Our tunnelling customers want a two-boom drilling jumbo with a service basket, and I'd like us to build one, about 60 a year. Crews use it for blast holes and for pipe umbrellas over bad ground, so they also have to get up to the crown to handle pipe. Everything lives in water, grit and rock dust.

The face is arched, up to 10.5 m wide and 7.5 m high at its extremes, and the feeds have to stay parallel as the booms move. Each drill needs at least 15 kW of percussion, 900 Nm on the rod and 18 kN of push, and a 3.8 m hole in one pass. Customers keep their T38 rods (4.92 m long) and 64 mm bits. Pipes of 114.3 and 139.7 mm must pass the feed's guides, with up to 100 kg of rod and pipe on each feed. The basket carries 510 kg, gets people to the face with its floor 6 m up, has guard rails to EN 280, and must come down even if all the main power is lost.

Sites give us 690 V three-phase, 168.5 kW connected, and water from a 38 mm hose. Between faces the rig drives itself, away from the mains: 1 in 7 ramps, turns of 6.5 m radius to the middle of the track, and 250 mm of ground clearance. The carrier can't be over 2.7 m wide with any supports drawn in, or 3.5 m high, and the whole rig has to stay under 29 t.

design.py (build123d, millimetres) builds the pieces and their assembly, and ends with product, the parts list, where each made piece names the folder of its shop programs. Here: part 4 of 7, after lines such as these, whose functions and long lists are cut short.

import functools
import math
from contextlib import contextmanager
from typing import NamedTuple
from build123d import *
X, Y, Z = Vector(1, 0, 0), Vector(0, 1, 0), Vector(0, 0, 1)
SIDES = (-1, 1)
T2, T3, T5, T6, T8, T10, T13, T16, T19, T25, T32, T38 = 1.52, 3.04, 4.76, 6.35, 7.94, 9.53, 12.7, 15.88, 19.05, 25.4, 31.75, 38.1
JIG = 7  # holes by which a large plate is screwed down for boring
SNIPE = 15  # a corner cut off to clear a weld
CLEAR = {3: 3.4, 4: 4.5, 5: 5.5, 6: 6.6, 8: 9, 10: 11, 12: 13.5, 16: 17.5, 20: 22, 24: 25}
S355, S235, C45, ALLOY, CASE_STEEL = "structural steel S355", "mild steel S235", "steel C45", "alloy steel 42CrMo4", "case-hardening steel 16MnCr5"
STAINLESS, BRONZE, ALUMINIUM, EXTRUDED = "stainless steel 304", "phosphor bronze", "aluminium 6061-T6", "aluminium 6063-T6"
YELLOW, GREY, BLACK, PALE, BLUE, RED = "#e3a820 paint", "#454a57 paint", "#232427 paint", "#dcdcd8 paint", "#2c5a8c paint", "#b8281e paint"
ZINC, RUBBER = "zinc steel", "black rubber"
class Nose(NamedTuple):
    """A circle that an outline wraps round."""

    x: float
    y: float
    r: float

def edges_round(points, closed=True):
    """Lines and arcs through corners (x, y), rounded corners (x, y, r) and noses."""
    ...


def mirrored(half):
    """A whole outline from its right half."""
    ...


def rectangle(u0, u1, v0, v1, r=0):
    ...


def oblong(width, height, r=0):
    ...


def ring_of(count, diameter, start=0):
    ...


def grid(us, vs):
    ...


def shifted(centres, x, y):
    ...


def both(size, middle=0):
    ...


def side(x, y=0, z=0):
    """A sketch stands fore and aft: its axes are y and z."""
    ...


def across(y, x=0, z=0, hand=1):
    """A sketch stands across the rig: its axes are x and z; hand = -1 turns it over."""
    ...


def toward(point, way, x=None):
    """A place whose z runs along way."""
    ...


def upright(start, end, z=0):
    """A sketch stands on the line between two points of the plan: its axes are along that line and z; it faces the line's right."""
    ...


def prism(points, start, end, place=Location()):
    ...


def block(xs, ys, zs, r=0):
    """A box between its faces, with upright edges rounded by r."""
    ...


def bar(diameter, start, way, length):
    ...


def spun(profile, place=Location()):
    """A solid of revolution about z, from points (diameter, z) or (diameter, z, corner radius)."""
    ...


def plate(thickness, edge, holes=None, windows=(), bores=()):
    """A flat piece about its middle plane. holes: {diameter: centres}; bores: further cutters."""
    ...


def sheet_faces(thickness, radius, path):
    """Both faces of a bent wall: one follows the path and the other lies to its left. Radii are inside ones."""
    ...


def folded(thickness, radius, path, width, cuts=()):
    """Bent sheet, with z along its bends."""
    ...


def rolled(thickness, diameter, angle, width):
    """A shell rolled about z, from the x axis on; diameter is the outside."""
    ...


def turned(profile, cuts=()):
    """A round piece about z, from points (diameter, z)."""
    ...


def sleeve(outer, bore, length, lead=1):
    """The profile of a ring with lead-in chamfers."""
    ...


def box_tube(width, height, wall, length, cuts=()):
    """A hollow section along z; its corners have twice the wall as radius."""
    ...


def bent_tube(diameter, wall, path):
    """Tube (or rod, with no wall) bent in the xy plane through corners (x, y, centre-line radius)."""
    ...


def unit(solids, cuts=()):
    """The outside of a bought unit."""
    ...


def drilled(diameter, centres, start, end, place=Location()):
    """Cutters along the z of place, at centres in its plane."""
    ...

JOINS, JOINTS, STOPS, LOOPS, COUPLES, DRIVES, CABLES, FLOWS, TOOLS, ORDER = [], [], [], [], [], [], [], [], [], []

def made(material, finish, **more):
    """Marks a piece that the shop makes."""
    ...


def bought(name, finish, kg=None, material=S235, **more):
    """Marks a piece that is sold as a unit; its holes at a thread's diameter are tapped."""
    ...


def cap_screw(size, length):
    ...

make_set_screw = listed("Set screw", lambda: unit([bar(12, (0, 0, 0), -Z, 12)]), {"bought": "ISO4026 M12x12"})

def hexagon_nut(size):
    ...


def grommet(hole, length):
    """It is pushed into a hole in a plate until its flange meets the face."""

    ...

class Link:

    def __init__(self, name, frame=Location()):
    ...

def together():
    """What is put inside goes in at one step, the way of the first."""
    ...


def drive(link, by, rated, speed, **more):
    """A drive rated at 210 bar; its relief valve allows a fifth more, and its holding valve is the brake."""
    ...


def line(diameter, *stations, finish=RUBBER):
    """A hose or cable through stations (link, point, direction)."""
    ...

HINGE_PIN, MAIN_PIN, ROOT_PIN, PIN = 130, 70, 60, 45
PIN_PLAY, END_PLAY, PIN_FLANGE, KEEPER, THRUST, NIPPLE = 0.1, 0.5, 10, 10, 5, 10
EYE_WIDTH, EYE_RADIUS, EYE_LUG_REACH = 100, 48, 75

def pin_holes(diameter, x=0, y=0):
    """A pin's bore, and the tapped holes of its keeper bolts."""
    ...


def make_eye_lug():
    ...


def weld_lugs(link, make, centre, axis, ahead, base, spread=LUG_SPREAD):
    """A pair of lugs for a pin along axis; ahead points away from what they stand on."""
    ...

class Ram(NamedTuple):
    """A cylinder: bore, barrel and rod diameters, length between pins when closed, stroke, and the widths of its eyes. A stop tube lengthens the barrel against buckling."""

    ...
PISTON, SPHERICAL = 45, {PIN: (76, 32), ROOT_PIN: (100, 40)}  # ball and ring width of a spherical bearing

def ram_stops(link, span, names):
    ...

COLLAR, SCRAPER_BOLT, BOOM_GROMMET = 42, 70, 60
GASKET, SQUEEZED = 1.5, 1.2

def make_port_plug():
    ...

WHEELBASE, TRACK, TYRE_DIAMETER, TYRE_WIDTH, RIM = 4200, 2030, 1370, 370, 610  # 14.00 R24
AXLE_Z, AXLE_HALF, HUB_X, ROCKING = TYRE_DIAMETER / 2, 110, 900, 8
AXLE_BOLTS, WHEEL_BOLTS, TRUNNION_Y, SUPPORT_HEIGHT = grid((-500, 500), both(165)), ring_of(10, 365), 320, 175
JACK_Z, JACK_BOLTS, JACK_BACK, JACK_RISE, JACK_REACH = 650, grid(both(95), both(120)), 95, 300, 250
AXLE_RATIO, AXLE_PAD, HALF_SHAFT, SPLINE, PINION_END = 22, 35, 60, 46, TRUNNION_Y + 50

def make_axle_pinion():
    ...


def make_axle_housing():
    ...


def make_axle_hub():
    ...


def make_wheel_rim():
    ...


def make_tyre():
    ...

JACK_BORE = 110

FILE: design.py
JACK = f"hydraulic jack cylinder {JACK_BORE}/70 x {JACK_RISE + JACK_REACH} with foot, holding valve and ground-contact switch, 210 bar"
JACK_FLOOR = JACK_RISE + 130


@bought(JACK, GREY, 61)
def make_jack_barrel():
    top = JACK_FLOOR + JACK_RISE + JACK_REACH + PISTON
    solids = [bar(140, Z * (JACK_FLOOR - 60), Z, top - JACK_FLOOR + 90), block(both(125), (-JACK_BACK, 25 - JACK_BACK), both(160, JACK_Z)), block(both(45), (-JACK_BACK, -40), both(160, JACK_Z))]
    return unit(solids, [bar(JACK_BORE, Z * JACK_FLOOR, Z, top - JACK_FLOOR), bar(70.2, (0, 0, 0), Z, top), *drilled(CLEAR[20], JACK_BOLTS, 60, 100, across(0, 0, JACK_Z))])


@bought(JACK, "chrome", 29)
def make_jack_rod():
    piston = JACK_FLOOR + JACK_REACH
    return turned([(0, 0), (180, 0), (180, 18), (90, 45), (70, 45), (70, piston), (JACK_BORE - 0.2, piston), (JACK_BORE - 0.2, piston + PISTON), (0, piston + PISTON)])


def fit_jack(name, link):
    """link: the jack's axis on the floor, with y away from the plate that it is bolted to."""
    span = (-JACK_REACH, JACK_RISE)
    foot = link.sliding(name, Location(), Z, span)
    with together():
        pair = link.put(make_jack_barrel, way=Y), foot.put(make_jack_rod)
    link.bolts(20, 50, toward((0, 25 - JACK_BACK, JACK_Z), Y), JACK_BOLTS, then=[Y * 160])
    ram_stops(foot, span, pair)
    drive(foot, pair, 199000, 60)


def fit_axle(name, axle, shaft):
    """axle: the middle of the housing, with y toward its input; gives the housing and the hubs' bodies."""
    wheels = [axle.hinged(f"{name} {which} wheel", toward((0, 0, 0), X * s * axle.way(X).X), Z) for s, which in zip(SIDES, ("left", "right"))]
    with together():
        housing = axle.put(make_axle_housing, way=[-Y * 10, -Z * 600])
        pinion = Link(shaft.name, axle.frame).put(make_axle_pinion, toward((0, 0, 0), Y))
        for s, wheel in zip(SIDES, wheels):
            COUPLES.append({"follows": wheel.name, "drive": shaft.name, "ratio": -s / AXLE_RATIO, "between": [wheel.put(make_axle_hub), pinion], "unit": True})
    return housing, wheels


def fit_wheel(wheel):
    with together():
        wheel.put(make_wheel_rim, Pos(0, 0, TRACK / 2))
        wheel.put(make_tyre, Pos(0, 0, TRACK / 2))
    wheel.bolts(20, 50, Pos(0, 0, HUB_X + 16), WHEEL_BOLTS)


# ---------------------------------------------------------------- Rear frame

RAIL_X, RAIL_BOTTOM, RAIL_TOP, RAIL_END = 420, 400, 1080, 1300
RAIL_OUT, BED_TOP = RAIL_X + T32, RAIL_TOP + T19
BULKHEAD_FACE, BULKHEAD_HALF, REAR_JACK_X = -850, 925, 650
BULKHEAD_HOLE = (515, 990)
TAIL_Y, TAIL_DECK, BUMPER_Y, BUMPER_HALF, BUMPER_ZS = BULKHEAD_FACE - T19, 830, -2921, 660, (775, 950)
BELLY_Y, BELLY_Z, SLOPE_Z = -2050, 450, 790
TAIL_PLAN = [(BUMPER_HALF, BUMPER_Y), (865, -2200), (945, TAIL_Y)]
HINGE_Y, HINGE_ZS, STEERING = 1900, (474, 886), 41
HINGE_BOSS, BOSS_LENGTH, BOSS_SEAT, TONGUE_WEB_X = 240, 70, 145, 140
HINGE_GAP = BOSS_LENGTH / 2 + THRUST + END_PLAY
GIRDER_DEPTH, GIRDER_HORN, BRIDGE_WIDTH = 220, 340, 150
LOCK_X, LOCK_Z, LOCK_REAR_Y, LOCK_SPREAD = 390, 436, RAIL_END + T25 + EYE_LUG_REACH, T32 / 2 + END_PLAY + T19 / 2  # frame lock ISO 10570
SHAFT_HOLES = {170: [(0, AXLE_Z)], 16: grid(both(79.5), both(79.5, AXLE_Z))}  # for a flange bearing UCF 215
STEER_X, STEER_YS = 320, (1850, 3000)
STEER_RAM = Ram(90, 106, 50, 920, 440)
HOOP_Y, HOOP_HALF, HOOP_TOP, HOOP_TUBE = -2790, 618, 1776, 60.325

HOSE_EYE, HOSE_EYE_Z, HOOP_POST_X = 63.5, 1500, -420
HOSE_EYE_X = -HOOP_HALF - (HOOP_TUBE + HOSE_EYE) / 2
HOOP = [(-HOOP_HALF, 0), (-HOOP_HALF, HOOP_TOP - BUMPER_ZS[1], 230), (HOOP_HALF, HOOP_TOP - BUMPER_ZS[1], 230), (HOOP_HALF, 0)]
STEP = [(-125, 0), (-125, 125, 40), (125, 125, 40), (125, 0)]
APRON_X, APRON_WIDTH, APRON_SCREWS, LASHING_EYE_X, TOW_EYE_REACH = -60, 460, grid(both(200), (815, 895)), -500, 80
SKIRT_COVER_AT, SKIRT_COVER, SKIRT_SCREWS = (765, 600), (570, 190), grid((-255, 0, 255), both(65))
TAIL_LAMP_X, TAIL_LAMP_Z, TAIL_LAMP_SCREWS = 445, 880, grid(both(78), [0])
INLET_AT, INLET_BOLTS = (208, 1520), grid(both(30), both(165))
GUARD_RADIUS, GUARD_XS, GUARD_BOLTS = 850, (825, 1225), grid((850, 900), (600, 660))
ENGINE_BOLTS, GEARBOX_BOLTS, COOLER_BOLTS = grid(both(490), (-400, 300)), grid(both(490), (540, 620)), grid(both(490), (-750, -680))
PACK_X, PACK_Y, PACK_Z, PACK_POST_X, PACK_BOLTS = 680, 960, 1400, 490, (840, 910)
COVER_X, COVER_Z, COVER_YS, COVER_POST_YS, COVER_SCREW_YS = 563, 1982, (-845, 690), (-800, 620), (-700, -300, 100, 400)
REEL_Y, REEL_Z, REEL_DIAMETER, REEL_XS, REEL_DIVIDER, DRUM = -1700, 1440, 1400, (-197, 353), -100, 700
STAND_TOP, STAND_WIDTH, STAND_GAP = REEL_Z - 101.6, 320, 50  # the centre height of a pillow block UCP 218
FUEL_AT, FUEL_SIZE = (-540, -1170), (520, 470, 465)  # 110 litres
FUEL_DRAIN = [(-90, 200)]
CABINET_AT, CABINET_BOLTS = (605, -1170), grid(both(140), both(255))
BOOSTER_AT, BOOSTER_BOLTS = (-500, -2185), grid(both(115), both(200))
BATTERY_AT, BATTERY_BOLTS = [(525, -2320), (525, -2060)], grid([0], both(108))


BANK_BOLTS, CARRIER_BANK_AT = grid(both(185), both(70)), (1085, 650)
SPARE_PUMP_AT = (600, 600)


def tank_bolts(size):
    return grid(both(size[0] / 2 - 40), both(size[1] / 2 + 22))


@made(S355, GREY)
def make_rear_bulkhead():
    jacks = [hole for s in SIDES for hole in shifted(JACK_BOLTS, s * REAR_JACK_X, JACK_Z)]
    holes = {20: jacks, 10: [(s * x, z) for s in SIDES for x, z in GUARD_BOLTS], BOOM_GROMMET: [BULKHEAD_HOLE]}
    return plate(T19, rectangle(-BULKHEAD_HALF, BULKHEAD_HALF, RAIL_BOTTOM, RAIL_TOP, 20), holes, [rectangle(-300, 300, 560, 980, 80)])


@made(S355, GREY)
def make_engine_rail():
    stop = AXLE_Z + AXLE_HALF / math.cos(math.radians(ROCKING)) + RAIL_OUT * math.tan(math.radians(ROCKING))  # the rocking axle stops on the notch
    edge = [(BULKHEAD_FACE, RAIL_BOTTOM), (-330, RAIL_BOTTOM, 40), (-245, stop, 30), (245, stop, 30), (330, RAIL_BOTTOM, 40), (RAIL_END, RAIL_BOTTOM), (RAIL_END, 960), (1140, 960, 40), (1060, RAIL_TOP), (BULKHEAD_FACE, RAIL_TOP)]
    return plate(T32, edge, {12: shifted(BANK_BOLTS, *CARRIER_BANK_AT) + shifted(BANK_BOLTS, *SPARE_PUMP_AT)})


@made(S355, GREY)
def make_axle_bridge():
    return plate(T32, oblong(2 * RAIL_X, BRIDGE_WIDTH), {24: grid(both(170), [0])})


@made(S355, GREY)
def make_rail_flange():
    return plate(T19, rectangle(RAIL_X - 20, 600, BULKHEAD_FACE, 1050, 10), {16: [(x, y) for x, y in ENGINE_BOLTS + GEARBOX_BOLTS + COOLER_BOLTS if x > 0]})


@made(S355, GREY)
def make_hinge_bulkhead():
    return plate(T25, rectangle(-RAIL_OUT, RAIL_OUT, RAIL_BOTTOM, 960), SHAFT_HOLES)


@made(S355, GREY)
def make_hinge_plate():
    reach = HINGE_Y - RAIL_END - T25
    return plate(T32, [(-reach, -240), Nose(0, 0, 135), (-reach, 240)], pin_holes(HINGE_PIN) | {JIG: grid([-200], both(90))})


@made(S355, GREY)
def make_hinge_web():
    """It joins a pair of hinge plates to a bulkhead."""
    return plate(T25, rectangle(RAIL_END + T25, HINGE_Y - HINGE_BOSS / 2 - 16, -HINGE_GAP, HINGE_GAP))


@made(S355, GREY)
def make_hinge_girder():
    """It lies flat behind a bulkhead from rail to rail, and takes a hinge pin's 420 kN to them edgewise; its horns run out along the rails."""
    return plate(T38, mirrored([(RAIL_X - SNIPE, 0), (RAIL_X, SNIPE), (RAIL_X, GIRDER_HORN), (RAIL_X - 25, GIRDER_HORN), (RAIL_X - 125, GIRDER_DEPTH, 100)]))


@made(S355, GREY)
def make_steering_ear():
    reach = STEER_YS[0] - RAIL_END - T25
    return plate(T19, [(-reach, -110), Nose(0, 0, 52), (-reach, 110)], pin_holes(PIN))


@made(S355, GREY)
def make_mudguard_arm():
    return plate(T13, [(RAIL_OUT, 480), (960, 570, 15), (960, 690, 15), (RAIL_OUT, 780)], {10: GUARD_BOLTS})


@made(S235, "#2a3230 paint")
def make_mudguard():
    inner, width = GUARD_RADIUS - T5, GUARD_XS[1] - GUARD_XS[0]
    holes = [bar(CLEAR[10], (-900, z - AXLE_Z, x - sum(GUARD_XS) / 2), X, 1800) for x, z in GUARD_BOLTS]
    return folded(T5, inner, [(GUARD_RADIUS, -150), (GUARD_RADIUS, GUARD_RADIUS), (-GUARD_RADIUS, GUARD_RADIUS), (-GUARD_RADIUS, -150)], width, holes)


@made(S355, GREY)
def make_pack_post():
    return box_tube(76.2, 76.2, T8, PACK_Z - T32 - BED_TOP)


@made(S355, GREY)
def make_pack_cap():
    return plate(T32, rectangle(-55, 55, 700, 1050, 10), {CLEAR[16]: grid([0], PACK_BOLTS)})


@made(S355, GREY)
def make_cover_post():
    return box_tube(50.8, 50.8, T5, COVER_Z - 50.8 - BED_TOP)


@made(S355, GREY)
def make_cover_rail():
    holes = [bar(6, (x, 15, y - COVER_YS[0]), Y, 12) for x in both(15) for y in COVER_SCREW_YS]
    return box_tube(76.2, 50.8, T6, COVER_YS[1] - COVER_YS[0], holes)


@made(S355, GREY)
def make_tail_rail():
    return plate(T25, [(TAIL_Y, BELLY_Z), (TAIL_Y, TAIL_DECK - T13), (BUMPER_Y, TAIL_DECK - T13), (BUMPER_Y, SLOPE_Z), (BELLY_Y, BELLY_Z)])


def tail_deck(s, holes):
    """The half on side s, with the well that the reel dips into."""
    well = REEL_XS[s > 0] + s * 40
    edge = [(0, BUMPER_Y), *[(s * x, y) for x, y in TAIL_PLAN], (0, TAIL_Y), (0, REEL_Y + 420), (well, REEL_Y + 420, 30), (well, REEL_Y - 420, 30), (0, REEL_Y - 420)]
    return plate(T13, edge, holes)


@made(S355, GREY)
def make_left_deck():
    return tail_deck(-1, {12: shifted(tank_bolts(FUEL_SIZE), *FUEL_AT) + shifted(BOOSTER_BOLTS, *BOOSTER_AT), 60: shifted(FUEL_DRAIN, *FUEL_AT)})


@made(S355, GREY)
def make_right_deck():
    return tail_deck(1, {12: shifted(CABINET_BOLTS, *CABINET_AT), 8: [hole for at in BATTERY_AT for hole in shifted(BATTERY_BOLTS, *at)]})


def belly_z(y):
    return BELLY_Z + (SLOPE_Z - BELLY_Z) * max(0, (BELLY_Y - y) / (BELLY_Y - BUMPER_Y))


@made(S355, GREY)
def make_corner_skirt():
    length = math.dist(*TAIL_PLAN[:2])
    return plate(T10, [(0, SLOPE_Z - 15), (length, belly_z(TAIL_PLAN[1][1]) - 15), (length, TAIL_DECK), (0, BUMPER_ZS[1])])


@made(S355, GREY)
def make_side_skirt():
    length, (u, z) = math.dist(*TAIL_PLAN[1:]), SKIRT_COVER_AT
    return plate(T10, [(0, belly_z(TAIL_PLAN[1][1]) - 15), (150, BELLY_Z - 15, 100), (length, BELLY_Z - 15), (length, TAIL_DECK), (0, TAIL_DECK)], {8: shifted(SKIRT_SCREWS, u, z)},
                 [rectangle(*both(230, u), *both(45, z), 40)])


@made(S235, GREY)
def make_skirt_cover():
    return plate(T5, oblong(*SKIRT_COVER, 20), {CLEAR[8]: SKIRT_SCREWS})


SLOPE = math.atan2(SLOPE_Z - BELLY_Z, BELLY_Y - BUMPER_Y)


@made(S355, GREY)
def make_belly_slope():
    along = lambda y: (y - BELLY_Y) / math.cos(SLOPE)
    return plate(T13, mirrored([(TAIL_PLAN[0][0] - 2, along(BUMPER_Y) + 6), (TAIL_PLAN[1][0] - 3, along(TAIL_PLAN[1][1])), (TAIL_PLAN[1][0] + 6, 0)]))


@made(S355, GREY)
def make_belly_plate():
    return plate(T13, mirrored([(TAIL_PLAN[1][0] + 7, BELLY_Y), (TAIL_PLAN[2][0] - 2, TAIL_Y)]), {60: grid(both(200), [-1500]) + shifted(FUEL_DRAIN, *FUEL_AT)})


@made(S355, GREY)
def make_bumper():
    lamps = [rectangle(*both(62, s * TAIL_LAMP_X), *both(34, TAIL_LAMP_Z), 10) for s in SIDES]
    return plate(T19, rectangle(-BUMPER_HALF, BUMPER_HALF, *BUMPER_ZS, 8), {8: [hole for s in SIDES for hole in shifted(TAIL_LAMP_SCREWS, s * TAIL_LAMP_X, TAIL_LAMP_Z)] + shifted(APRON_SCREWS, APRON_X, 0)}, lamps)


@made(STAINLESS, "stainless steel")
def make_cable_apron():
    """The trailing cable slides over it, off the bumper's edge."""
    face, top = BUMPER_Y - T19, BUMPER_ZS[1] + 14
    holes = [bar(CLEAR[8], (face + 1, z, x), -X, T3 + 2) for x, z in APRON_SCREWS]
    return folded(T3, 12, [(face, BUMPER_ZS[0] + 15), (face, top), (face + 45, top)], APRON_WIDTH, holes)


@made(S355, GREY)
def make_bumper_top():
    return plate(T19, mirrored([(TAIL_PLAN[0][0], BUMPER_Y), (TAIL_PLAN[0][0] + 50, HOOP_Y + 50, 10)]))


@made(S235, GREY)
def make_guard_hoop():
    return bent_tube(HOOP_TUBE, 5.5, HOOP)


@made(S235, GREY)
def make_rear_step():
    return bent_tube(15.875, 0, STEP)


@made(S355, GREY)
def make_inlet_bracket():
    x, z = INLET_AT
    edge = [(x - 110, z - 185, 15), (x + 110, z - 185, 15), (x + 110, HOOP_TOP + 20, 15), (x + 48, HOOP_TOP + 20, 10), (x + 48, 2135, 20), (x - 7, 2135, 20), (x - 7, HOOP_TOP + 20, 10), (x - 110, HOOP_TOP + 20, 15)]
    return plate(T10, edge, {10: shifted(INLET_BOLTS, x, z)})


@made(S355, GREY)
def make_hoop_post():
    return plate(T10, rectangle(*both(28, HOOP_POST_X), HOOP_TOP - 35, 2000, 12))


@made(S355, GREY)
def make_tow_eye():
    """For towing, lashing and lifting."""
    return plate(T25, [(-TOW_EYE_REACH, -110), Nose(0, 0, 60), (-TOW_EYE_REACH, 110)], {55: [(0, 0)]})


def stand_x(s):
    """The edge of a reel stand that is next to the reel."""
    return REEL_XS[s > 0] + s * STAND_GAP


BEARING_AT, BEARING_BOLTS, END_UNIT_AT, END_UNIT_BOLTS = 50, both(131), 205, both(120)


@made(S355, GREY)
def make_stand_leg():
    return plate(T13, rectangle(0, STAND_WIDTH, TAIL_DECK, STAND_TOP - T19), windows=[rectangle(80, STAND_WIDTH - 80, TAIL_DECK + 100, STAND_TOP - 120, 50)])


@made(S355, GREY)
def make_stand_top():
    return plate(T19, rectangle(0, STAND_WIDTH, -170, 170, 10), {24: grid([BEARING_AT], BEARING_BOLTS), 16: grid([END_UNIT_AT], END_UNIT_BOLTS)})


def weld_rear_frame(rear):
    wall = rear.put(make_rear_bulkhead, across(BULKHEAD_FACE - T19 / 2))
    rails = [rear.put(make_engine_rail, side(s * (RAIL_X + T32 / 2)), Y, weld=wall) for s in SIDES]
    for s in SIDES:
        rear.put(make_axle_bridge, Pos(0, s * TRUNNION_Y, AXLE_Z + SUPPORT_HEIGHT + T32 / 2), weld=rails)
    end = rear.put(make_hinge_bulkhead, across(RAIL_END + T25 / 2), Y, weld=rails)
    for z in HINGE_ZS:
        rear.put(make_hinge_girder, Pos(0, RAIL_END, z) * Rot(0, 0, 180), Z * (z - AXLE_Z), weld=[end, *rails])
        leaves = weld_lugs(rear, make_hinge_plate, (0, HINGE_Y, z), Z, Y, end, HINGE_GAP + T32 / 2)
        rear.put(make_hinge_web, side(0, 0, z), Y, weld=[end, *leaves])
    weld_lugs(rear, make_eye_lug, (LOCK_X, LOCK_REAR_Y, LOCK_Z), Z, Y, end, LOCK_SPREAD)
    for s, rail in zip(SIDES, rails):
        weld_lugs(rear, make_steering_ear, (s * STEER_X, STEER_YS[0], AXLE_Z), Z, Y, end)
        rear.put(make_mudguard_arm, across(GUARD_RADIUS + T13 / 2, hand=s), X * s, weld=rail)
        flange = rear.put(make_rail_flange, Pos(0, 0, RAIL_TOP + T19 / 2) * Rot(0, 90 - 90 * s, 0), weld=rail)
        posts = [rear.put(make_pack_post, Pos(s * PACK_POST_X, y, BED_TOP), weld=flange) for y in (750, 1000)]
        rear.put(make_pack_cap, Pos(s * PACK_POST_X, 0, PACK_Z - T32 / 2), weld=posts)
        posts = [rear.put(make_cover_post, Pos(s * COVER_X, y, BED_TOP), weld=flange) for y in COVER_POST_YS]
        top = rear.put(make_cover_rail, toward((s * COVER_X, COVER_YS[0], COVER_Z - 25.4), Y, -X), weld=posts)
        for y, post in zip(COVER_POST_YS, posts):
            rear.put(make_cover_rib, across(y, hand=s), X * s, weld=[post, top])
    tails = [rear.put(make_tail_rail, side(s * (RAIL_X + T25 / 2)), -Y, weld=wall) for s in SIDES]
    bumper = rear.put(make_bumper, across(BUMPER_Y - T19 / 2), -Y, weld=tails)
    decks = [rear.put(make, Pos(0, 0, TAIL_DECK - T13 / 2), weld=[tail, wall]) for make, tail in zip((make_left_deck, make_right_deck), tails)]
    belly = rear.put(make_belly_plate, Pos(0, 0, BELLY_Z - T13 / 2), -Z, weld=tails)
    rear.put(make_belly_slope, Pos(0, BELLY_Y, BELLY_Z) * Rot(-math.degrees(SLOPE), 0, 0) * Pos(0, 0, -T13 / 2), -Z, weld=tails)
    rear.put(make_tow_eye, toward((-80, BELLY_Y + 130, BELLY_Z - T13 - TOW_EYE_REACH), X, -Z), -Z, weld=belly)
    top = rear.put(make_bumper_top, Pos(0, 0, BUMPER_ZS[1] - T19 / 2), weld=bumper)
    for s, deck in zip(SIDES, decks):
        for make, start, stop in ((make_corner_skirt, *TAIL_PLAN[:2]), (make_side_skirt, *TAIL_PLAN[1:])):
            rear.put(make, upright((s * start[0], start[1]), (s * stop[0], stop[1])) * Pos(0, 0, s * T10 / 2), X * s, weld=deck)
        legs = [rear.put(make_stand_leg, across(REEL_Y + y, stand_x(s), hand=s), weld=deck) for y in both(160)]
        rear.put(make_stand_top, Pos(stand_x(s), REEL_Y, STAND_TOP - T19 / 2) * Rot(0, 0, 90 - 90 * s), weld=legs)
        rear.put(make_hood_sill, sill_place(s) * Pos(0, 0, -s * (HOOD_WALL + T10 / 2)), weld=deck)
    hoop = rear.put(make_guard_hoop, across(HOOP_Y, 0, BUMPER_ZS[1]), weld=top)
    rear.put(make_inlet_bracket, across(HOOP_Y - HOOP_TUBE / 2 - T10 / 2), -Y, weld=hoop)
    rear.put(make_hoop_post, across(HOOP_Y - HOOP_TUBE / 2 - T10 / 2), -Y, weld=hoop)
    rear.put(make_tank_spigot, Pos(HOSE_EYE_X, HOOP_Y, HOSE_EYE_Z), -X, weld=hoop)  # an eye for the water hose
    rear.put(make_tow_eye, toward((LASHING_EYE_X, BUMPER_Y + 25, BUMPER_ZS[1] + TOW_EYE_REACH), Y, Z), weld=top)
    rear.put(make_rear_step, across(BUMPER_Y - T19 / 2, 455, BUMPER_ZS[0]) * Rot(0, 0, 180), -Z, weld=bumper)
    panel = rear.put(make_rear_panel, across(PANEL_Y - T6 / 2), weld=decks)
    for s, deck in zip(SIDES, decks):
        post = rear.put(make_hood_post, across(TAIL_Y - T10 / 2, hand=s), weld=[deck, wall])
        rear.put(make_hood_rail, grille_place(s) * Pos(0, 0, -HOOD_WALL - T10 / 2) * Rot(90 - 90 * s, 0, 0), weld=[panel, post])
    shelves = [rear.put(make_roller_shelf, Pos(0, PANEL_Y, z), Y, weld=panel) for z in both(ROLLER_LENGTH / 2 + T10 / 2, ROLLER_Z)]
    for s in SIDES:
        rear.put(make_roller_ear, Pos(SILL_ROLLER_AT) * side(s * (SILL_ROLLER + T10) / 2), Y, weld=shelves[0])
    rear.at(across(TAIL_Y, *BULKHEAD_HOLE)).put(grommet(BOOM_GROMMET, 25), press=wall)
    rear.at(across(PANEL_Y - T6, *LAMP_CABLE_AT)).put(grommet(40, 10), press=panel)


# ---------------------------------------------------------------- Hood, rear panel and covers

HOOD_YS, HOOD_BASE, HOOD_TOPS, HOOD_INNER = (-2556, TAIL_Y - 3), (690, 930), ((-2590, 1690), (-2150, 1845), (-1600, 1945), (-840, 1965)), 400
HOOD_WALL, HOOD_LIP, HOOD_RISE, HOOD_SHOULDER = 6, 915, 0.14, 150
HOOD_CREASES = (38, 1090), (12, 1470)  # beyond the base line, and high at the rear end
HOOD_SEAM_ZS, HOOD_SEAM = (1640, 1880), 22
SILL_SCREWS = grid(range(120, 1600, 480), [TAIL_DECK + 42])
GRILLE, GRILLE_SCREWS, GRILLE_HOLES = (560, 270), grid(both(255), both(110)), grid(range(-210, 211, 70), both(70) + (0,))
HOOD_RAIL_EDGES, HOOD_RAIL_SCREWS = (140, 180), grid(range(-750, 751, 500), [160])
PANEL_Y, WINDOW = HOOD_YS[0] - 3, (-530, 310, 1090, 1465)
ROLLER_XS, ROLLER_Y, ROLLER_Z, ROLLER_LENGTH = (-490, -195, -75, 225), PANEL_Y + 48, 1277, 400
SILL_ROLLER, SILL_ROLLER_AT = 800, (-125, PANEL_Y + 115, ROLLER_Z - ROLLER_LENGTH / 2 + 45)
HATCH_X, HATCH_ZS, HATCH_SCREWS, HATCH_LATCH = 445, (1000, 1280, 1560), grid([0], both(115)), (25, 55)
FLAP_AT, FLAP_OPENING, FLAP_LAP = (565, -12), (356, 275), 20  # over the fuel filler and the main switches
FLAP_AXIS, FLAP_HINGE_BOLTS, FLAP_HANDLE = Vector(-210, 0, 14), grid([50], both(90)), 105
STOP_BUTTON_AT, ALARM_AT, LAMP_CABLE_AT, CLEANER_AT = (-490, 1590), (-340, 1672), (0, 880), (-440, -520)


def hood_section(y, top, over=0):
    """The outer face at y, from the deck up and over the shoulder; over lengthens it past the trimmed edges."""
    run = y - HOOD_YS[0]
    base = HOOD_BASE[0] + (HOOD_BASE[1] - HOOD_BASE[0]) * run / (HOOD_YS[1] - HOOD_YS[0])
    creases = [(base + out, z + HOOD_RISE * run, 40) for out, z in HOOD_CREASES]
    return [(base, TAIL_DECK - over), (base, HOOD_LIP, 40), *creases, (base - 55, top, HOOD_SHOULDER), (HOOD_INNER - over, top + 0.07 * (base - 55 - HOOD_INNER + over))]


def hood_body(inside):
    """The solid under the right hood's outer or inner face."""
    wires = []
    for y, top in HOOD_TOPS:
        face = sheet_faces(HOOD_WALL / math.cos(math.atan(0.1425)), 40, hood_section(y, top, 30 + 5 * inside))[inside]
        wires.append(across(y) * Wire(edges_round([(face[-1][0], face[0][1]), *face])))
    return Solid.make_loft(wires)


def sill_place(s):
    return upright((s * HOOD_BASE[0], HOOD_YS[0]), (s * HOOD_BASE[1], HOOD_YS[1]))


def grille_place(s):
    """On the hood's flank, between its creases."""
    rear, front = ([Vector(s * x, y, z) for x, z, _ in hood_section(y, 0)[2:4]] for y in (-1950, -1400))
    along = (front[0] - rear[0]).normalized()
    return toward(sum(rear + front, Vector()) / 4, along.cross(rear[1] - rear[0]) * s, along)


def flap_place(s):
    return grille_place(s) * Pos(FLAP_AT[0], s * FLAP_AT[1])


def flap_hinge_bolts(way):
    """In the hood (-1) or the flap (1)."""
    return [(FLAP_AXIS.X + way * u, v) for u, v in FLAP_HINGE_BOLTS]


@made("ASA", YELLOW)
def make_right_hood():
    holes = [*drilled(CLEAR[8], SILL_SCREWS, -20, 5, sill_place(1)), *drilled(CLEAR[6], GRILLE_SCREWS, -20, 5, grille_place(1)), *drilled(50, GRILLE_HOLES, -20, 5, grille_place(1))]
    holes += drilled(CLEAR[8], HOOD_RAIL_SCREWS, -20, 5, grille_place(1))
    holes += [prism(oblong(*FLAP_OPENING, 25), -20, 5, flap_place(1)), *drilled(CLEAR[6], flap_hinge_bolts(-1), -20, 5, flap_place(1))]
    with BuildPart() as piece:
        add(hood_body(False))
        add(block((HOOD_INNER, 1100), HOOD_YS, (TAIL_DECK + 1, 2100)), mode=Mode.INTERSECT)
        add(hood_body(True), mode=Mode.SUBTRACT)
        add(holes, mode=Mode.SUBTRACT)
    return piece.part


@made("ASA", YELLOW)
def make_left_hood():
    with BuildPart() as piece:
        add(mirror(make_right_hood(), Plane.YZ, mode=Mode.PRIVATE))
    return piece.part


SEAM_STRIP = f"self-adhesive rubber strip {HOOD_SEAM} x 4"


@bought(SEAM_STRIP + ", right", RUBBER, material="rubber CR")
def make_right_hood_strip():
    rear, front = zip(HOOD_YS, HOOD_SEAM_ZS)
    band, body = prism([rear, front, *shifted([front, rear], 0, HOOD_SEAM)], HOOD_INNER + 100, 1100, side(0)), hood_body(False)
    with BuildPart() as piece:
        add(band)
        add(body.moved(Pos(4, 0, 0)), mode=Mode.INTERSECT)
        add(body, mode=Mode.SUBTRACT)
    return piece.part


@bought(SEAM_STRIP + ", left", RUBBER, material="rubber CR")
def make_left_hood_strip():
    with BuildPart() as piece:
        add(mirror(make_right_hood_strip(), Plane.YZ, mode=Mode.PRIVATE))
    return piece.part


@made(S355, GREY)
def make_hood_sill():
    return plate(T10, rectangle(20, 1660, TAIL_DECK, TAIL_DECK + 65), {8: SILL_SCREWS})


@made(S355, GREY)
def make_hood_rail():
    """It lies behind the hood's flank, from the rear panel, which its foot is welded to, to the post."""
    flank = Plane(grille_place(1))
    reach = lambda y, v, depth: (y - flank.from_local_coords((0, v, -depth)).Y) / flank.x_dir.Y
    rear, front = ([(reach(y, v, depth), v) for v in HOOD_RAIL_EDGES] for y, depth in ((PANEL_Y, HOOD_WALL), (TAIL_Y - T10, HOOD_WALL + T10)))
    heel = reach(PANEL_Y, 0, HOOD_WALL)
    return plate(T10, [(heel, 0), (heel + 20, 0), (rear[0][0] + 90, rear[0][1], 40), *front, rear[1]], {8: HOOD_RAIL_SCREWS})


@made(S355, GREY)
def make_hood_post():
    return plate(T10, [(820, TAIL_DECK), (918, TAIL_DECK), (918, 1250), (934, 1560), (934, 1690, 5), (860, 1690, 10)])


@made(S235, BLACK)
def make_hood_grille():
    return plate(T3, oblong(*GRILLE, 25), {CLEAR[6]: GRILLE_SCREWS}, [rectangle(-235, 235, v - 9, v + 9, 8) for v in range(-90, 91, 30)])


@made(S235, YELLOW)
def make_hood_flap():
    return plate(T5, oblong(*(size + 2 * FLAP_LAP for size in FLAP_OPENING), 35), {6: flap_hinge_bolts(1) + grid(both(45, FLAP_HANDLE), [0])})


FLAP_HINGE = "torque hinge 240 long, with stops"


def flap_leaf(way, seat, knuckles):
    """In the flap's frame; its leaf lies on seat, and runs toward way from the knuckles."""
    axis = FLAP_AXIS.X
    solids = [block((axis + way * 12, axis + way * 62), both(120), (seat, seat + 5))]
    for start, end in knuckles:
        solids += [bar(16, FLAP_AXIS + Y * start, Y, end - start), block((axis, axis + way * 13), (start, end), (seat, 10))]
    return solids, drilled(CLEAR[6], flap_hinge_bolts(way), -1, 12)


@bought(FLAP_HINGE, ZINC, 0.6)
def make_hood_leaf():
    solids, holes = flap_leaf(-1, 0, ((-120, -60), (60, 120)))
    return unit([*solids, bar(7.8, FLAP_AXIS - Y * 70, Y, 140)], holes)


@bought(FLAP_HINGE, ZINC, 0.6)
def make_flap_leaf():
    solids, holes = flap_leaf(1, END_PLAY + T5, [both(59.8)])
    return unit(solids, [*holes, bar(7.9, FLAP_AXIS - Y * 70, Y, 140)])


def fit_flap(name, hood):
    flap = hood.hinged(name + " flap", Pos(FLAP_AXIS), -Y, (0, 100)).at(Pos(-FLAP_AXIS))
    with hood.aside(name + " flap"):
        flap.put(make_hood_flap, Pos(0, 0, END_PLAY + T5 / 2))
        flap.put(make_door_handle, Pos(FLAP_HANDLE, 0, END_PLAY + T5))
        with together():
            JOINTS[-1]["holds_by"] = [flap.put(make_flap_leaf), hood.put(make_hood_leaf)]
        flap.bolts(6, 12, Pos(0, 0, END_PLAY + T5 + 5), flap_hinge_bolts(1) + grid(both(45, FLAP_HANDLE), [0]))
    hood.bolts(6, 20, Pos(0, 0, 5), flap_hinge_bolts(-1))
    fit_hood_nuts(hood, flap_hinge_bolts(-1))


def fit_hood_nuts(hood, centres):
    with together():
        for u, v in centres:
            hood.put(hexagon_nut(6), Pos(u, v, -HOOD_WALL - 5.2), -Z)


@made(S235, "#e9c468 paint")
def make_rear_panel():
    flank = [(x, z, *(r and [r[0] + HOOD_WALL])) for x, z, *r in hood_section(HOOD_YS[0], 1706)]
    holes = {6: [hole for z in HATCH_ZS for hole in shifted(HATCH_SCREWS, HATCH_X, z)], 24: [STOP_BUTTON_AT, ALARM_AT], 40: [LAMP_CABLE_AT]}
    hatches = [rectangle(*both(85, HATCH_X), *both(90, z), 20) for z in HATCH_ZS]
    return plate(T6, mirrored([*flank[:-1], (flank[-1][0], flank[-1][1])]), holes, [rectangle(*WINDOW, 25), *hatches])


@made(S235, "#ecd596 paint")
def make_rear_hatch():
    return plate(T3, oblong(220, 268, 12), {CLEAR[6]: HATCH_SCREWS, CLEAR[16]: [HATCH_LATCH]})


@made(S235, YELLOW)
def make_roller_shelf():
    return plate(T10, rectangle(WINDOW[0] - 15, WINDOW[1] + 15, 0, 148), {CLEAR[12]: grid(ROLLER_XS, [ROLLER_Y - PANEL_Y])})


@made(S235, YELLOW)
def make_roller_ear():
    return plate(T10, [(-32, -45), (32, -45), Nose(0, 0, 20)], {CLEAR[12]: [(0, 0)]})


def roller(length):
    half = length / 2
    return turned([(12, -half), (25, -half), (25, 6 - half), (50, 6 - half), (50, half - 6), (25, half - 6), (25, half), (12, half), (12, half - 30), (0, half - 30), (0, 30 - half), (12, 30 - half)])


@bought(f"cable guide roller 50 x {ROLLER_LENGTH}, stainless, on its own bearings", "chrome", 2.5)
def make_guide_roller():
    return roller(ROLLER_LENGTH)


@bought(f"cable guide roller 50 x {SILL_ROLLER}, stainless, on its own bearings", "chrome", 5)
def make_sill_roller():
    return roller(SILL_ROLLER)


@bought("tail lamp with three lenses, 24 V 21 W", "white plastic", 0.6, "PC")
def make_tail_lamp():
    return unit([block(both(90), both(52), (0, 6), 50), block(both(60), both(32), (-70, 0), 10), *[block(both(14, x), both(27), (0, 14), 9) for x in (-40, 0, 40)]], drilled(CLEAR[8], TAIL_LAMP_SCREWS, -1, 7))


@made(S235, BLACK)
def make_lamp_guard():
    return plate(T5, oblong(186, 124, 60), {CLEAR[8]: TAIL_LAMP_SCREWS}, [rectangle(*both(15, x), -28, 28, 9) for x in (-40, 0, 40)])


@bought("water inlet box with strainer, valves and flow guard, 38 mm", "#34363a paint", 18)
def make_inlet_box():
    solids = [block(both(112), both(183), (0, 8), 15), block(both(120), (-145, 145), (0, 115), 18), block(both(100), (70, 140), (0, 135), 12), bar(64, (-85, -145, 60), -Y, 45)]
    return unit(solids, drilled(CLEAR[10], INLET_BOLTS, -1, 9))


PANEL_THREAD = [{"male": True, "d": 24, "pitch": 1.5, "from": [0, 0, 0], "to": [0, 0, -20]}]


@bought("reversing alarm 24 V 5 W", PALE, 0.3, "PC", threads=PANEL_THREAD)
def make_reversing_alarm():
    return unit([bar(24, -Z * 20, Z, 21), block(both(36), both(32), (0, 45), 8)], [block(both(24), both(2.5, v), (42, 46)) for v in range(-20, 21, 10)])


@bought("quarter-turn latch, M16 body", ZINC, 0.1, threads=[{"male": True, "d": 16, "pitch": 2, "from": [0, 0, 0], "to": [0, 0, -22]}])
def make_hatch_latch():
    return unit([spun([(0, -22), (16, -22), (16, 0), (44, 0), (40, 6), (0, 6)]), block(both(16), both(4), (0, 20), 3)])


@bought("emergency stop button, 2 NC, 24 V", RED, 0.1, "PC", threads=PANEL_THREAD)
def make_stop_button():
    return turned([(0, -20), (24, -20), (24, 0), (44, 0), (44, 8), (26, 8), (26, 22), (48, 22), (44, 36, 10), (0, 38)])


COVER_SECTION = [(972, 1260), (942, 1706), (875, COVER_Z + T3, HOOD_SHOULDER), (COVER_X + 2, COVER_Z + T3)]
COVER_END = 1210


@made(S355, GREY)
def make_cover_rib():
    """The cover lies on it from the rail down to its crease."""
    _, crease, shoulder, _ = sheet_faces(T3 + 0.1, 5, COVER_SECTION)[1]
    post, rail, under = COVER_X + 25.4, COVER_X + 38.1, COVER_Z - 50.8
    return plate(T6, [(post, 1840), (860, 1840, 40), (880, crease[1]), crease[:2], shoulder, (rail, shoulder[1]), (rail, under), (post, under)])


@made(S235, YELLOW)
def make_right_cover():
    """Its z runs backward from the middle of its length."""
    middle, (low, crease) = (COVER_YS[0] + COVER_END) / 2, [Vector(*p) for p in COVER_SECTION[:2]]
    flank = Location(Plane(low + Z * middle, -Z, (crease - low).cross(Z)))
    arch = prism([(-730, -40), (-390, 325, 150), (390, 325, 150), (730, -40)], -10, 10, flank)
    vents = [prism(rectangle(790, 1130, v, v + 22, 10), -10, 10, flank) for v in range(90, 380, 48)]
    motor = prism(rectangle(COVER_YS[1] + 20, COVER_END + 50, 425, 1000), -500, 10, flank)
    screws = [bar(CLEAR[6], (COVER_X + 15, COVER_Z - 1, middle - y), Y, 6) for y in COVER_SCREW_YS]
    return folded(T3, 5, COVER_SECTION, COVER_END - COVER_YS[0], [arch, motor, *vents, *screws])


@made(S235, YELLOW)
def make_left_cover():
    with BuildPart() as piece:
        add(mirror(make_right_cover(), Plane.YZ, mode=Mode.PRIVATE))
    return piece.part


@made(S235, YELLOW)
def make_engine_lid():
    slots = [rectangle(-300, 300, y, y + 24, 11) for y in range(-790, -600, 48)]
    holes = {CLEAR[6]: grid(both(COVER_X - 15), COVER_SCREW_YS[:3]), CLEAR[8]: shifted(ring_of(3, 150, 90), *CLEANER_AT), 100: [CLEANER_AT, (260, 150)]}
    return plate(T3, rectangle(2 - COVER_X, COVER_X - 2, COVER_YS[0], 400, 8), holes, slots)


@bought("air pre-cleaner, 100 mm", "#34363a paint", 4)
def make_air_cleaner():
    body = spun([(90, 0), (180, 0), (180, 14), (100, 14), (100, 40), (170, 60), (170, 190), (130, 215), (0, 215), (0, 50), (90, 50)])
    return unit([body], drilled(8, ring_of(3, 150, 90), -1, 15))


def fit_covers(rear):
    for s, hood, strip, cover in zip(SIDES, (make_left_hood, make_right_hood), (make_left_hood_strip, make_right_hood_strip), (make_left_cover, make_right_cover)):
        with rear.aside(hood.title.lower(), [X * s * 25, Z * 1300]):
            rear.put(strip, way=X * s, glue=rear.put(hood))
            grille = rear.at(grille_place(s))
            grille.put(make_hood_grille, Pos(0, 0, T3 / 2))
            grille.bolts(6, 20, Pos(0, 0, T3), GRILLE_SCREWS)
            fit_hood_nuts(grille, GRILLE_SCREWS)
            fit_flap(hood.title.lower(), rear.at(flap_place(s)))
        rear.bolts(8, 16, sill_place(s) * Rot(90 - 90 * s, 0, 0), [(u, s * v) for u, v in SILL_SCREWS], then=[(s * 20, 0, 50)])
        grille.bolts(8, 16, Location(), [(u, s * v) for u, v in HOOD_RAIL_SCREWS])
        rear.put(cover, across((COVER_YS[0] + COVER_END) / 2), X * s + Z)
        rear.bolts(6, 12, Pos(0, 0, COVER_Z + T3), grid([s * (COVER_X + 15)], COVER_SCREW_YS))
    with rear.aside("engine lid"):
        rear.put(make_engine_lid, Pos(0, 0, COVER_Z + T3 / 2))
        rear.put(make_air_cleaner, Pos(*CLEANER_AT, COVER_Z + T3))
        rear.bolts(8, 16, Pos(*CLEANER_AT, COVER_Z) * Rot(0, 180, 0), ring_of(3, 150, 90))
    rear.bolts(6, 12, Pos(0, 0, COVER_Z + T3), grid(both(COVER_X - 15), COVER_SCREW_YS[:3]))


def fit_tail(rear):
    with together():
        for x in ROLLER_XS:
            rear.put(make_guide_roller, Pos(x, ROLLER_Y, ROLLER_Z), [Y * 200, Z * 900])
    rear.put(make_sill_roller, side(*SILL_ROLLER_AT), Y)
    for s in SIDES:
        rear.bolts(12, 30, Pos(SILL_ROLLER_AT) * toward(X * s * (SILL_ROLLER / 2 + T10), X * s), [(0, 0)])
        rear.bolts(12, 30, toward((0, ROLLER_Y, ROLLER_Z + s * (ROLLER_LENGTH / 2 + T10)), Z * s), grid(ROLLER_XS, [0]))
        lamp = rear.at(across(BUMPER_Y - T19, s * TAIL_LAMP_X, TAIL_LAMP_Z))
        lamp.put(make_tail_lamp)
        lamp.put(make_lamp_guard, Pos(0, 0, 6 + T5 / 2))
        lamp.bolts(8, 25, Pos(0, 0, 6 + T5), TAIL_LAMP_SCREWS)
        skirt = rear.at(upright(*[(s * x, y) for x, y in TAIL_PLAN[1:]]) * Pos(*SKIRT_COVER_AT, s * T10) * Rot(90 - 90 * s, 0, 0))
        skirt.put(make_skirt_cover, Pos(0, 0, T5 / 2))
        skirt.bolts(8, 16, Pos(0, 0, T5), SKIRT_SCREWS)
    rear.put(make_cable_apron, side(APRON_X), -Y)
    rear.bolts(8, 16, across(BUMPER_Y - T19 - T3, APRON_X), APRON_SCREWS)
    for z in HATCH_ZS:
        hatch = rear.at(across(PANEL_Y - T6, HATCH_X, z))
        with hatch.aside(f"hatch at {z}"):
            hatch.put(make_rear_hatch, Pos(0, 0, T3 / 2))
            hatch.put(make_hatch_latch, Pos(*HATCH_LATCH, T3))
            hatch.put(hexagon_nut(16), Pos(*HATCH_LATCH) * Rot(180, 0, 0), -Z)
        rear.bolts(6, 12, across(PANEL_Y - T6 - T3, HATCH_X, z), HATCH_SCREWS)
    rear.put(make_stop_button, across(PANEL_Y - T6, *STOP_BUTTON_AT), -Y)
    rear.put(make_reversing_alarm, across(PANEL_Y - T6, *ALARM_AT), -Y)
    inlet = rear.at(across(HOOP_Y - HOOP_TUBE / 2 - T10, *INLET_AT))
    inlet.put(make_inlet_box)
    inlet.bolts(10, 20, Pos(0, 0, 8), INLET_BOLTS)


# ---------------------------------------------------------------- Cable reel and what stands beside it

STUB, STUB_BORE, STUB_LENGTH, ROTOR, MAINS_CABLE = 90, 60, 264, 126, 45
KEY, KEY_HEIGHT, KEY_SEAT, KEY_ZS = 25, 14, 9, (187, 257)  # parallel key DIN 6885 A
STUB_PILOT = 105
INSERT_BALL, INSERT_RING, INSERT_XS, BLOCK_FOOT = 160, 112, (-40, 56), 33  # UCP 218
MOUNT_HEIGHT, MOUNT_SLEEVE, REBOUND_HEIGHT = 38, 38, 20  # the rubber mounts of the torque arms and the cabin
TORQUE_ARM_ZS = both(T13 / 2, STAND_TOP + MOUNT_HEIGHT + T13 / 2 - REEL_Z)
DRUM_GAP = 11  # degrees; the cable goes through it to the slip ring


@made(S355, YELLOW)
def make_reel_flange():
    turned_by = lambda points, a: [(u * math.cos(a) - v * math.sin(a), u * math.sin(a) + v * math.cos(a), 30) for u, v in points]
    windows = [turned_by([(400, -120), (600, -195), (640, 0), (600, 195), (400, 120)], math.tau * k / 8) for k in range(8)]
    return plate(T13, REEL_DIAMETER - 2 * T6, {STUB_PILOT + 0.3: [(0, 0)]}, windows)


@made(S235, YELLOW)
def make_reel_rim():
    return rolled(T6, REEL_DIAMETER, 179.9, 44)


@made(S235, YELLOW)
def make_reel_divider():
    return plate(T6, REEL_DIAMETER - 60, {DRUM + 0.3: [(0, 0)]})


@made(S235, YELLOW)
def make_reel_drum():
    return rolled(T6, DRUM, 360 - DRUM_GAP, REEL_XS[1] - REEL_XS[0])


def key_plan(over=0):
    """Seen from the x of a stub: its first axis runs along the stub."""
    return [Nose(KEY_ZS[0] + KEY / 2, 0, (KEY + over) / 2), Nose(KEY_ZS[1] - KEY / 2, 0, (KEY + over) / 2)]


KEY_PLACE = toward((STUB / 2 - KEY_SEAT, 0, 0), X, Z)
SHOULDER_Z = STAND_GAP + BEARING_AT + INSERT_XS[0] - T13
STUB_PROFILE = [(STUB_BORE + 10, -T13), (STUB_PILOT - 2, -T13), (STUB_PILOT, 1 - T13), (STUB_PILOT, 0), (150, 0), (150, 15), (105, 15), (105, SHOULDER_Z), (STUB - 0.03, SHOULDER_Z), (STUB - 0.03, STUB_LENGTH - 2),
                (STUB - 4, STUB_LENGTH), (STUB_BORE + 4, STUB_LENGTH), (STUB_BORE, STUB_LENGTH - 2), (STUB_BORE, 5 - T13)]


@made(S355, YELLOW)
def make_reel_stub():
    return turned(STUB_PROFILE, [prism(key_plan(), 0, KEY_HEIGHT, KEY_PLACE)])


@bought("parallel key DIN 6885 A 25 x 14 x 70", "steel", material=C45)
def make_reel_key():
    return unit([prism(key_plan(0.03), 0, KEY_HEIGHT)])


# The stubs need not be in line after welding: the bearings swivel by 2 degrees, and motor and slip ring ride on the stubs, with their torque arms between rubber buffers.
PILLOW_BLOCK = f"self-aligning ball-bearing pillow block UCP 218, {STUB} bore"
INSERT_SCREW, ROTOR_SCREW = (toward((x, STUB / 2 - 0.015, 0), Y) for x in (44, -77))

@bought(PILLOW_BLOCK, GREY, 10)
def make_pillow_block():
    base = STAND_TOP - REEL_Z
    solids = [block(both(44), both(163), (base, base + BLOCK_FOOT), 12), prism([(-100, base + 1), (100, base + 1), Nose(0, 0, 98)], -27, 27, side(0))]
    return unit(solids, [Solid.make_sphere(INSERT_BALL / 2 + 0.05).moved(side(0)), *drilled(CLEAR[24], grid([0], BEARING_BOLTS), base - 1, base + BLOCK_FOOT + 1)])


@bought(PILLOW_BLOCK, "steel", 4.4)
def make_bearing_insert():
    ring = Solid.make_sphere(INSERT_BALL / 2, angle1=-18, angle2=18).moved(side(0))
    return unit([ring, prism(INSERT_RING, *INSERT_XS, side(0))], [bar(STUB, -X * 60, X, 120), bar(12, -Z * 5, Z, 20).moved(INSERT_SCREW)])


def end_unit(diameter, length):
    """The casing of a unit that rides on the end of a reel stub, along x, with its torque arm."""
    solids = [bar(diameter, -X * 65, X, length), block(both(50), both(170), TORQUE_ARM_ZS, 45)]
    return unit(solids, [bar(ROTOR + 0.2, -X * 60.1, X, 90.2), bar(INSERT_RING + 2, -X * 70, X, 20), *drilled(MOUNT_SLEEVE, grid([0], END_UNIT_BOLTS), *TORQUE_ARM_ZS)])


def end_rotor():
    end = STUB_LENGTH + T13 - STAND_GAP - END_UNIT_AT + 0.5
    keyway = block((-91, end), both(KEY / 2 + 0.05), (0, STUB / 2 + KEY_HEIGHT - KEY_SEAT + 0.4))
    return unit([bar(ROTOR, -X * 60, X, 90), bar(INSERT_RING, -X * 88, X, 30)], [bar(STUB, -X * 91, X, 91 + end), keyway, bar(12, -Z * 5, Z, 20).moved(ROTOR_SCREW)])


REEL_MOTOR, SLIP_RING = "hollow-shaft hydraulic gear motor 900 Nm with brake", "hollow-shaft slip ring 4 x 250 A, 1,000 V, with end-of-cable switch"


@bought(REEL_MOTOR, BLACK, 19)
def make_reel_motor():
    return end_unit(150, 175)


@bought(REEL_MOTOR, "steel", 3)
def make_reel_rotor():
    return end_rotor()


@bought(SLIP_RING, PALE, 18)
def make_slip_ring():
    return end_unit(156, 178)


@bought(SLIP_RING, "brass", 3)
def make_slip_rotor():
    return end_rotor()


@bought("trailing cable 3 x 95 + 3 x 16, 1,000 V, 150 m", RUBBER, 760, "rubber CR")
def make_cable_coil():
    width = REEL_XS[1] - REEL_DIVIDER - T6 / 2 - 1
    turns = [point for k in range(9) for point in ((1200, width * k / 9), (1250, width * (k + 0.5) / 9))]
    return turned([(DRUM, 0), *turns, (1200, width), (DRUM, width)])


@bought("switch cabinet 690 V: isolator, 200 A breaker, earth-fault relay, star-delta starters with overload relays, 24 V charger, battery switch and fuses", PALE, 380)
def make_switch_cabinet():
    solids = [block(both(185), both(275), (0, 12), 12), block(both(185), both(232), (0, 860), 12), block((180, 195), both(215), (60, 830)), *[bar(diameter, (190, y, 640), X, 22) for diameter, y in ((60, -40), (26, 50), (44, 130))]]
    return unit(solids, drilled(CLEAR[12], CABINET_BOLTS, -1, 13))


@bought("water booster pump 11 kW 690 V, 200 L/min at 15 bar", BLUE, 140)
def make_water_booster():
    solids = [block(both(135), both(225), (0, 12), 15), block(both(75), both(170), (0, 70)), bar(250, (0, -60, 175), Y, 235), bar(170, (0, -178, 175), Y, 120), bar(60, (0, -135, 175), Z, 150), block(both(55), (0, 110), (280, 340), 10)]
    return unit(solids, drilled(CLEAR[12], BOOSTER_BOLTS, -1, 15))


@bought("battery 12 V 125 Ah in its tray", BLACK, 42)
def make_battery():
    return unit([block(both(105), both(122), (0, 8), 10), block(both(105), both(92), (0, 330), 8), *drilled(18, grid(both(70), [50]), 320, 350)], drilled(CLEAR[8], BATTERY_BOLTS, -1, 9))


END_INSET, NECK_HEIGHT, FILLER_BORE, FILLER_SCREWS = 8, 30, 50, ring_of(6, 73, 30)  # the filler-breather's six-hole flange
HANDHOLE, HANDHOLE_AT, HANDHOLE_BOLTS = 160, (0, -100), ring_of(6, 192)


def tank_base(size, ports):
    return plate(T10, oblong(size[0] + 16, size[1] + 88, 15), {CLEAR[12]: tank_bolts(size)} | ports)


def tank_necks(size):
    return grid(both(size[0] / 2 - 90), [0])


def tank_shell(size):
    width, length, height = size
    openings = {FILLER_BORE + 2: tank_necks(size), HANDHOLE: [HANDHOLE_AT], 6: shifted(HANDHOLE_BOLTS, *HANDHOLE_AT)}
    return folded(T5, 12, [(width / 2, 0), (width / 2, height), (-width / 2, height), (-width / 2, 0)], length, [bar(d, (x, height - 10, -y), Y, 20) for d, centres in openings.items() for x, y in centres])


def tank_end(size):
    half, height = size[0] / 2 - T5, size[2] - T5
    return plate(T5, [(-half, 0), (half, 0), (half, height, 12), (-half, height, 12)])


@made(S235, GREY)
def make_fuel_tank_base():
    return tank_base(FUEL_SIZE, {20: FUEL_DRAIN})


@made(S235, GREY)
def make_fuel_tank_shell():
    return tank_shell(FUEL_SIZE)


@made(S235, GREY)
def make_fuel_tank_end():
    return tank_end(FUEL_SIZE)


@made(S355, GREY)
def make_filler_neck():
    return turned(sleeve(94, FILLER_BORE, NECK_HEIGHT), drilled(5, FILLER_SCREWS, NECK_HEIGHT - 14, NECK_HEIGHT))


GAUGE_BOSS = [(0, 0), (66, 0), (66, NECK_HEIGHT - 1), (64, NECK_HEIGHT), (0, NECK_HEIGHT)]


@made(S355, GREY)
def make_gauge_boss():
    return turned(GAUGE_BOSS, [bar(24, -Z, Z, NECK_HEIGHT + 2)])


@made(S235, GREY)
def make_tank_cover():
    return plate(T6, HANDHOLE + 60, {CLEAR[6]: HANDHOLE_BOLTS})


@made("rubber NBR", RUBBER)
def make_tank_gasket():
    return plate(GASKET, HANDHOLE + 60, {CLEAR[6]: HANDHOLE_BOLTS, HANDHOLE: [(0, 0)]})


@bought("bayonet filler-breather with strainer, six-hole flange PCD 73", BLACK, 0.3)
def make_filler_cap():
    return turned([(0, -100), (FILLER_BORE - 1, -100), (FILLER_BORE - 1, 0), (84, 0), (84, 3), (52, 3), (52, 22), (62, 22), (62, 48, 8), (0, 50)], drilled(CLEAR[5], FILLER_SCREWS, -1, 4))


def neck_unit(depth):
    """A head on a gauge boss, with a tube that reaches depth below it."""
    return turned([(0, -depth), (16, -depth), (16, -24), (24, -24), (24, 0), (56, 0), (56, 36, 4), (0, 36)])


NECK_THREAD = [{"male": True, "d": 24, "pitch": 3, "from": [0, 0, 0], "to": [0, 0, -24]}]


@bought("fuel pick-up with return and level sender", ZINC, 0.6, threads=NECK_THREAD)
def make_fuel_pickup():
    return neck_unit(FUEL_SIZE[2] + 10)


@bought("oil level and temperature gauge", ZINC, 0.4, threads=NECK_THREAD)
def make_oil_gauge():
    return neck_unit(250)


def build_tank(link, size, base, shell, end, gauge, drain, baffles=()):
    """Welded, with its filler, gauge, cleaning cover and drain plug; gives the floor and the shell."""
    _, length, height = size
    floor = link.put(base, Pos(0, 0, T10 / 2))
    for x in baffles:  # plates like the fuel tank's ends; returning oil must go round their rear edges to reach a pump
        link.put(make_fuel_tank_end, toward((x, length / 2 - END_INSET - T5 / 2 - END_PLAY, T10 + FUEL_SIZE[0] / 2 - T5), X, Z), weld=floor)
    body = link.put(shell, across(0, 0, T10), weld=floor)
    for s in SIDES:
        link.put(end, across(s * (length / 2 - END_INSET), 0, T10), Y * s, weld=[floor, body])
    filler, boss, cover = (link.at(Pos(x, y, T10 + height)) for x, y in (*tank_necks(size), HANDHOLE_AT))
    for neck, make, fitting in ((filler, make_filler_neck, make_filler_cap), (boss, make_gauge_boss, gauge)):
        neck.put(make, weld=body)
        neck.put(fitting, Pos(0, 0, NECK_HEIGHT))
    filler.bolts(5, 12, Pos(0, 0, NECK_HEIGHT + 3), FILLER_SCREWS, cap_screw, then=[Z * 50])
    cover.put(make_tank_gasket, Pos(0, 0, SQUEEZED / 2))
    cover.put(make_tank_cover, Pos(0, 0, SQUEEZED + T6 / 2))
    cover.bolts(6, 20, Pos(0, 0, SQUEEZED + T6), HANDHOLE_BOLTS)
    link.put(make_port_plug, toward((*drain[0], 0), -Z), -Z)
    return floor, body


def fit_rear_module(rear):
    reel = rear.hinged("cable reel", Pos(0, REEL_Y, REEL_Z), X)
    axle = rear.at(Pos(0, REEL_Y, REEL_Z))
    buffers = [(stand_x(s) + s * END_UNIT_AT, y) for s in SIDES for y in END_UNIT_BOLTS]
    with together():
        for x, y in buffers:
            axle.put(make_cabin_mount, toward((x, y, TORQUE_ARM_ZS[0]), -Z))
    with rear.aside("reel"):
        drum = reel.put(make_reel_drum, side(REEL_XS[0]))
        reel.put(make_reel_divider, side(REEL_DIVIDER), -X, weld=drum)
        stubs = []
        for s, x in zip(SIDES, REEL_XS):
            flange = reel.put(make_reel_flange, side(x + s * T13 / 2), X * s, weld=drum)
            stubs.append(reel.put(make_reel_stub, toward(X * (x + s * T13), X * s, Z), X * s, weld=flange))
            for half in SIDES:
                reel.put(make_reel_rim, toward(X * (x - s * 6), X * s, Y * half), Z * half * s, weld=flange)
        reel.put(make_cable_coil, side(REEL_DIVIDER + T6 / 2 + 0.5), "wound")
        for s, x, stub, fixed, rotor in zip(SIDES, REEL_XS, stubs, (make_reel_motor, make_slip_ring), (make_reel_rotor, make_slip_rotor)):
            seat, place = (Pos(stand_x(s) + s * at, 0, 0) * Rot(0, 0, 90 - 90 * s) for at in (BEARING_AT, END_UNIT_AT))
            with together():
                axle.put(make_pillow_block, seat, X * s)
                reel.put(make_bearing_insert, seat)
            reel.put(make_reel_key, toward(X * (x + s * T13), X * s, Z) * KEY_PLACE, press=stub)
            with together():
                pair = axle.put(fixed, place, X * s), reel.put(rotor, place)
            for tip in (seat * INSERT_SCREW, place * ROTOR_SCREW):
                reel.at(tip).put(make_set_screw, Pos(0, 0, 12))
            if s < 0:
                drive(reel, pair, 900, 90)
    for s in SIDES:
        axle.bolts(24, 65, Pos(stand_x(s) + s * BEARING_AT, 0, STAND_TOP + BLOCK_FOOT - REEL_Z), grid([0], BEARING_BOLTS))
    with together():
        for x, y in buffers:
            axle.put(make_rebound_pad, Pos(x, y, TORQUE_ARM_ZS[1]))
    axle.bolts(16, 100, Pos(0, 0, TORQUE_ARM_ZS[1] + REBOUND_HEIGHT), buffers)
    gap = math.radians(DRUM_GAP / 2)
    inward = Vector(0, -math.cos(gap), math.sin(gap))
    line(MAINS_CABLE, (reel, X * 100 - inward * DRUM / 2, inward), (reel, (REEL_XS[1] - 20, 0, 0), X), (reel, (REEL_XS[1] + T13 + STUB_LENGTH, 0, 0), X))
    tank = rear.at(Pos(*FUEL_AT, TAIL_DECK))
    with tank.aside("fuel tank"):
        build_tank(tank, FUEL_SIZE, make_fuel_tank_base, make_fuel_tank_shell, make_fuel_tank_end, make_fuel_pickup, FUEL_DRAIN)
    tank.bolts(12, 30, Pos(0, 0, T10), tank_bolts(FUEL_SIZE))
    for make, at, size, length, foot, bolts in ((make_switch_cabinet, CABINET_AT, 12, 30, 12, CABINET_BOLTS), (make_water_booster, BOOSTER_AT, 12, 30, 12, BOOSTER_BOLTS), *[(make_battery, at, 8, 25, 8, BATTERY_BOLTS) for at in BATTERY_AT]):
        rear.put(make, Pos(*at, TAIL_DECK))
        rear.bolts(size, length, Pos(*at, TAIL_DECK + foot), bolts)


# ---------------------------------------------------------------- Engine module and power packs

CRANK_Z, FOOT_HEIGHT, GEARBOX_YS, SHAFT_BOLTS = 1150, 30, (640, 1000), ring_of(4, 125, 45)
BELL_Y, FIRST_GEAR = 440, 4.2
CRANKSHAFT = (80, -450, BELL_Y), (380, BELL_Y - 70, BELL_Y - 30)
INPUT_SHAFT = (70, BELL_Y, 930), (320, 480, 540), (401, 800, 840)
OUTPUT_SHAFT = (90, *GEARBOX_YS), (528.6, 800, 840), (165, GEARBOX_YS[0], GEARBOX_YS[0] + 18), (165, GEARBOX_YS[1] - 18, GEARBOX_YS[1])
OIL_Y, OIL_SIZE = 750, (850, 600, 560)
SPIGOT, SPIGOT_WALL, SPIGOT_LENGTH, SPIGOTS = HOSE_EYE, 3, 70, [(-360, 240), (360, 240), (-200, 250), (-360, 110)]  # to the two packs, from the coolers, and to the gearbox's and the emergency pump
STANDPIPE, BAFFLE_X, OIL_DRAIN = 35, 280, [(170, 265)]
MOTOR_FLANGE_BOLTS, MOTOR_SPIGOT, MOTOR_SHAFT = ring_of(8, 400, 22.5), 350, (60, 140, 18)  # IEC 60072 FF400; a shaft's diameter, length and key
PUMP_BOLTS, PUMP_SPIGOT, PUMP_SHAFT = ring_of(4, 200, 45), 160, (40, 92, 12)  # ISO 3019-2 160 B4
BELL_FLANGE, BELL_LENGTH = 25, 262
BOX_Y, BOX_Z, BOX_SIZE, BOX_LIP = 800, 2140, (400, 250, 600), 28
BOX_BOLTS, BOX_SCREWS, BOTTLE_X, BOTTLE_BOLTS = grid(both(140), (60, 190)), grid(both(185), (-260, 0, 260)), 275, grid([0], both(62))


def feet(bolts, inner):
    """Mounting feet on the rail flanges, from x = inner outward."""
    return [block((math.copysign(inner, x), x + math.copysign(32, x)), both(38, y), (BED_TOP, BED_TOP + FOOT_HEIGHT)) for x, y in bolts]


def foot_bores(bolts):
    return drilled(CLEAR[16], bolts, BED_TOP - 1, BED_TOP + FOOT_HEIGHT + 1)
